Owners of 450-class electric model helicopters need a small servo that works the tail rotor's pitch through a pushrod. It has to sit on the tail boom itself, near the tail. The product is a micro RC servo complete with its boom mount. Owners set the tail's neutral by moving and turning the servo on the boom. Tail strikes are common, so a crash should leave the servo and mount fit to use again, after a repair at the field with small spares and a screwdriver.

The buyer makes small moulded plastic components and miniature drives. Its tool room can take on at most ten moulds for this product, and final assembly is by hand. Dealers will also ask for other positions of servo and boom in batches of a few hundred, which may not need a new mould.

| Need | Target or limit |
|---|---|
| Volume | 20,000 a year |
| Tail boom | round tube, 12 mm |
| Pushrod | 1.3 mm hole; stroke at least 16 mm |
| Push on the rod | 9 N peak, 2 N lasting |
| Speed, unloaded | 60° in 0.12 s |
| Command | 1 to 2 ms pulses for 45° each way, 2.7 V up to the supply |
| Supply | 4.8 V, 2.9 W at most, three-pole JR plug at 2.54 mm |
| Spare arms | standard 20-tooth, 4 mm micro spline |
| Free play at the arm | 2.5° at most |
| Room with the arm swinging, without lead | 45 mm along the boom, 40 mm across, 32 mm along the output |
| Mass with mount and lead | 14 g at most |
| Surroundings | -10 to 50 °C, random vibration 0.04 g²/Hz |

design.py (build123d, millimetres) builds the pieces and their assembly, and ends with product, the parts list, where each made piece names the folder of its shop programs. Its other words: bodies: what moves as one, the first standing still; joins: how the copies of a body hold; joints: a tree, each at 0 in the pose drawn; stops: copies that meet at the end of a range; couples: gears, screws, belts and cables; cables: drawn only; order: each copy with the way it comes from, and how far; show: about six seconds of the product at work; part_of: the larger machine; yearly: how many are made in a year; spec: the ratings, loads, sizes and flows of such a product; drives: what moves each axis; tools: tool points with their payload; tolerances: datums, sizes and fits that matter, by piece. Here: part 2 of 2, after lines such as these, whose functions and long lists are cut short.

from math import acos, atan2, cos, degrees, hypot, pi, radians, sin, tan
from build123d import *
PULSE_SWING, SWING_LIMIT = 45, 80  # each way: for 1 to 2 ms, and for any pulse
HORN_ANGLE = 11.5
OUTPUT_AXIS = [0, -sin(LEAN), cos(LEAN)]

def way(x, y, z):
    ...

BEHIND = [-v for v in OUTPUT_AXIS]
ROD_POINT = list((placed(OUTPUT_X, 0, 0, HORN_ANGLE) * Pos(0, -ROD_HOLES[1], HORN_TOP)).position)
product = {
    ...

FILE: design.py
    "order": [
        {"group": "motor", "steps": [
            {"put": ["Motor-1", "Motor rotor-1"]},
            {"put": ["Pinion-1"], "from": OUTPUT_AXIS, "travel": 5}]},
        {"group": "servo", "steps": [
            {"put": ["Middle case-1"]},
            {"put": ["Gear pin-1"], "from": OUTPUT_AXIS, "travel": 7},
            {"put": ["Potentiometer-1", "Potentiometer shaft-1"], "from": BEHIND, "travel": 22},
            {"put": ["@motor"], "from": BEHIND, "travel": 16},
            # The board goes over the five terminals and is soldered; U1 is then programmed through the pad on its face
            {"put": ["Control board-1"], "from": BEHIND, "travel": 5},
            {"put": ["First gear-1"], "from": OUTPUT_AXIS, "travel": 10},
            {"put": ["Second gear-1"], "from": OUTPUT_AXIS, "travel": 10},
            {"put": ["Third gear-1"], "from": OUTPUT_AXIS, "travel": 10},
            {"put": ["Output gear-1"], "from": OUTPUT_AXIS, "travel": 10},
            {"put": ["Top case-1"], "from": OUTPUT_AXIS, "travel": 16},
            {"put": ["Bottom cover-1"], "from": BEHIND, "travel": 10},
            {"put": [f"Case screw-{n}" for n in (1, 2, 3, 4)], "from": BEHIND, "travel": 18},
            {"put": ["Label-1"], "from": OUTPUT_AXIS, "travel": 8}]},
        {"put": ["Support plate-1"]},
        {"put": ["Boom clamp-1", "Boom clamp-2"], "from": way(0, -1, 0), "travel": 20},
        {"put": ["Plate screw-1", "Plate screw-2"], "from": OUTPUT_AXIS, "travel": 12},
        {"put": ["Pinch screw-1", "Pinch screw-2"], "from": BEHIND, "travel": 12},
        # Plug and lead pass the window first, and the servo follows tilted
        {"put": ["@servo"], "from": OUTPUT_AXIS, "travel": 28},
        {"put": ["Nylon screw-1", "Nylon screw-2"], "from": OUTPUT_AXIS, "travel": 16},
        {"put": ["Horn-1"], "from": OUTPUT_AXIS, "travel": 8},
        {"put": ["Horn screw-1"], "from": OUTPUT_AXIS, "travel": 8},
        # The plug comes crimped on the lead, which is soldered to the board before the cover goes on
        {"put": ["Plug-1", "Plug contact-1", "Plug contact-2", "Plug contact-3"], "from": [0, 0, 1], "travel": 10},
    ],
    "show": [
        {"move": {"output": -HORN_ANGLE}, "seconds": 0.5},
        {"move": {"output": PULSE_SWING - HORN_ANGLE}, "seconds": 0.8},
        {"move": {"output": -PULSE_SWING - HORN_ANGLE}, "seconds": 1.2},
        {"move": {"output": SWING_LIMIT - HORN_ANGLE}, "seconds": 1.3},
        {"move": {"output": -SWING_LIMIT - HORN_ANGLE}, "seconds": 1.5},
        {"move": {"output": 0}, "seconds": 0.9},
    ],
    "spec": {"grams": 12, "volts": 4.8, "watts": 2.9, "celsius": [-10, 50], "g2_per_hz": 0.04,
             "loads": [{"on": "Horn-1", "newtons": 9, "way": [1, 0, 0], "at": ROD_POINT}]},
}
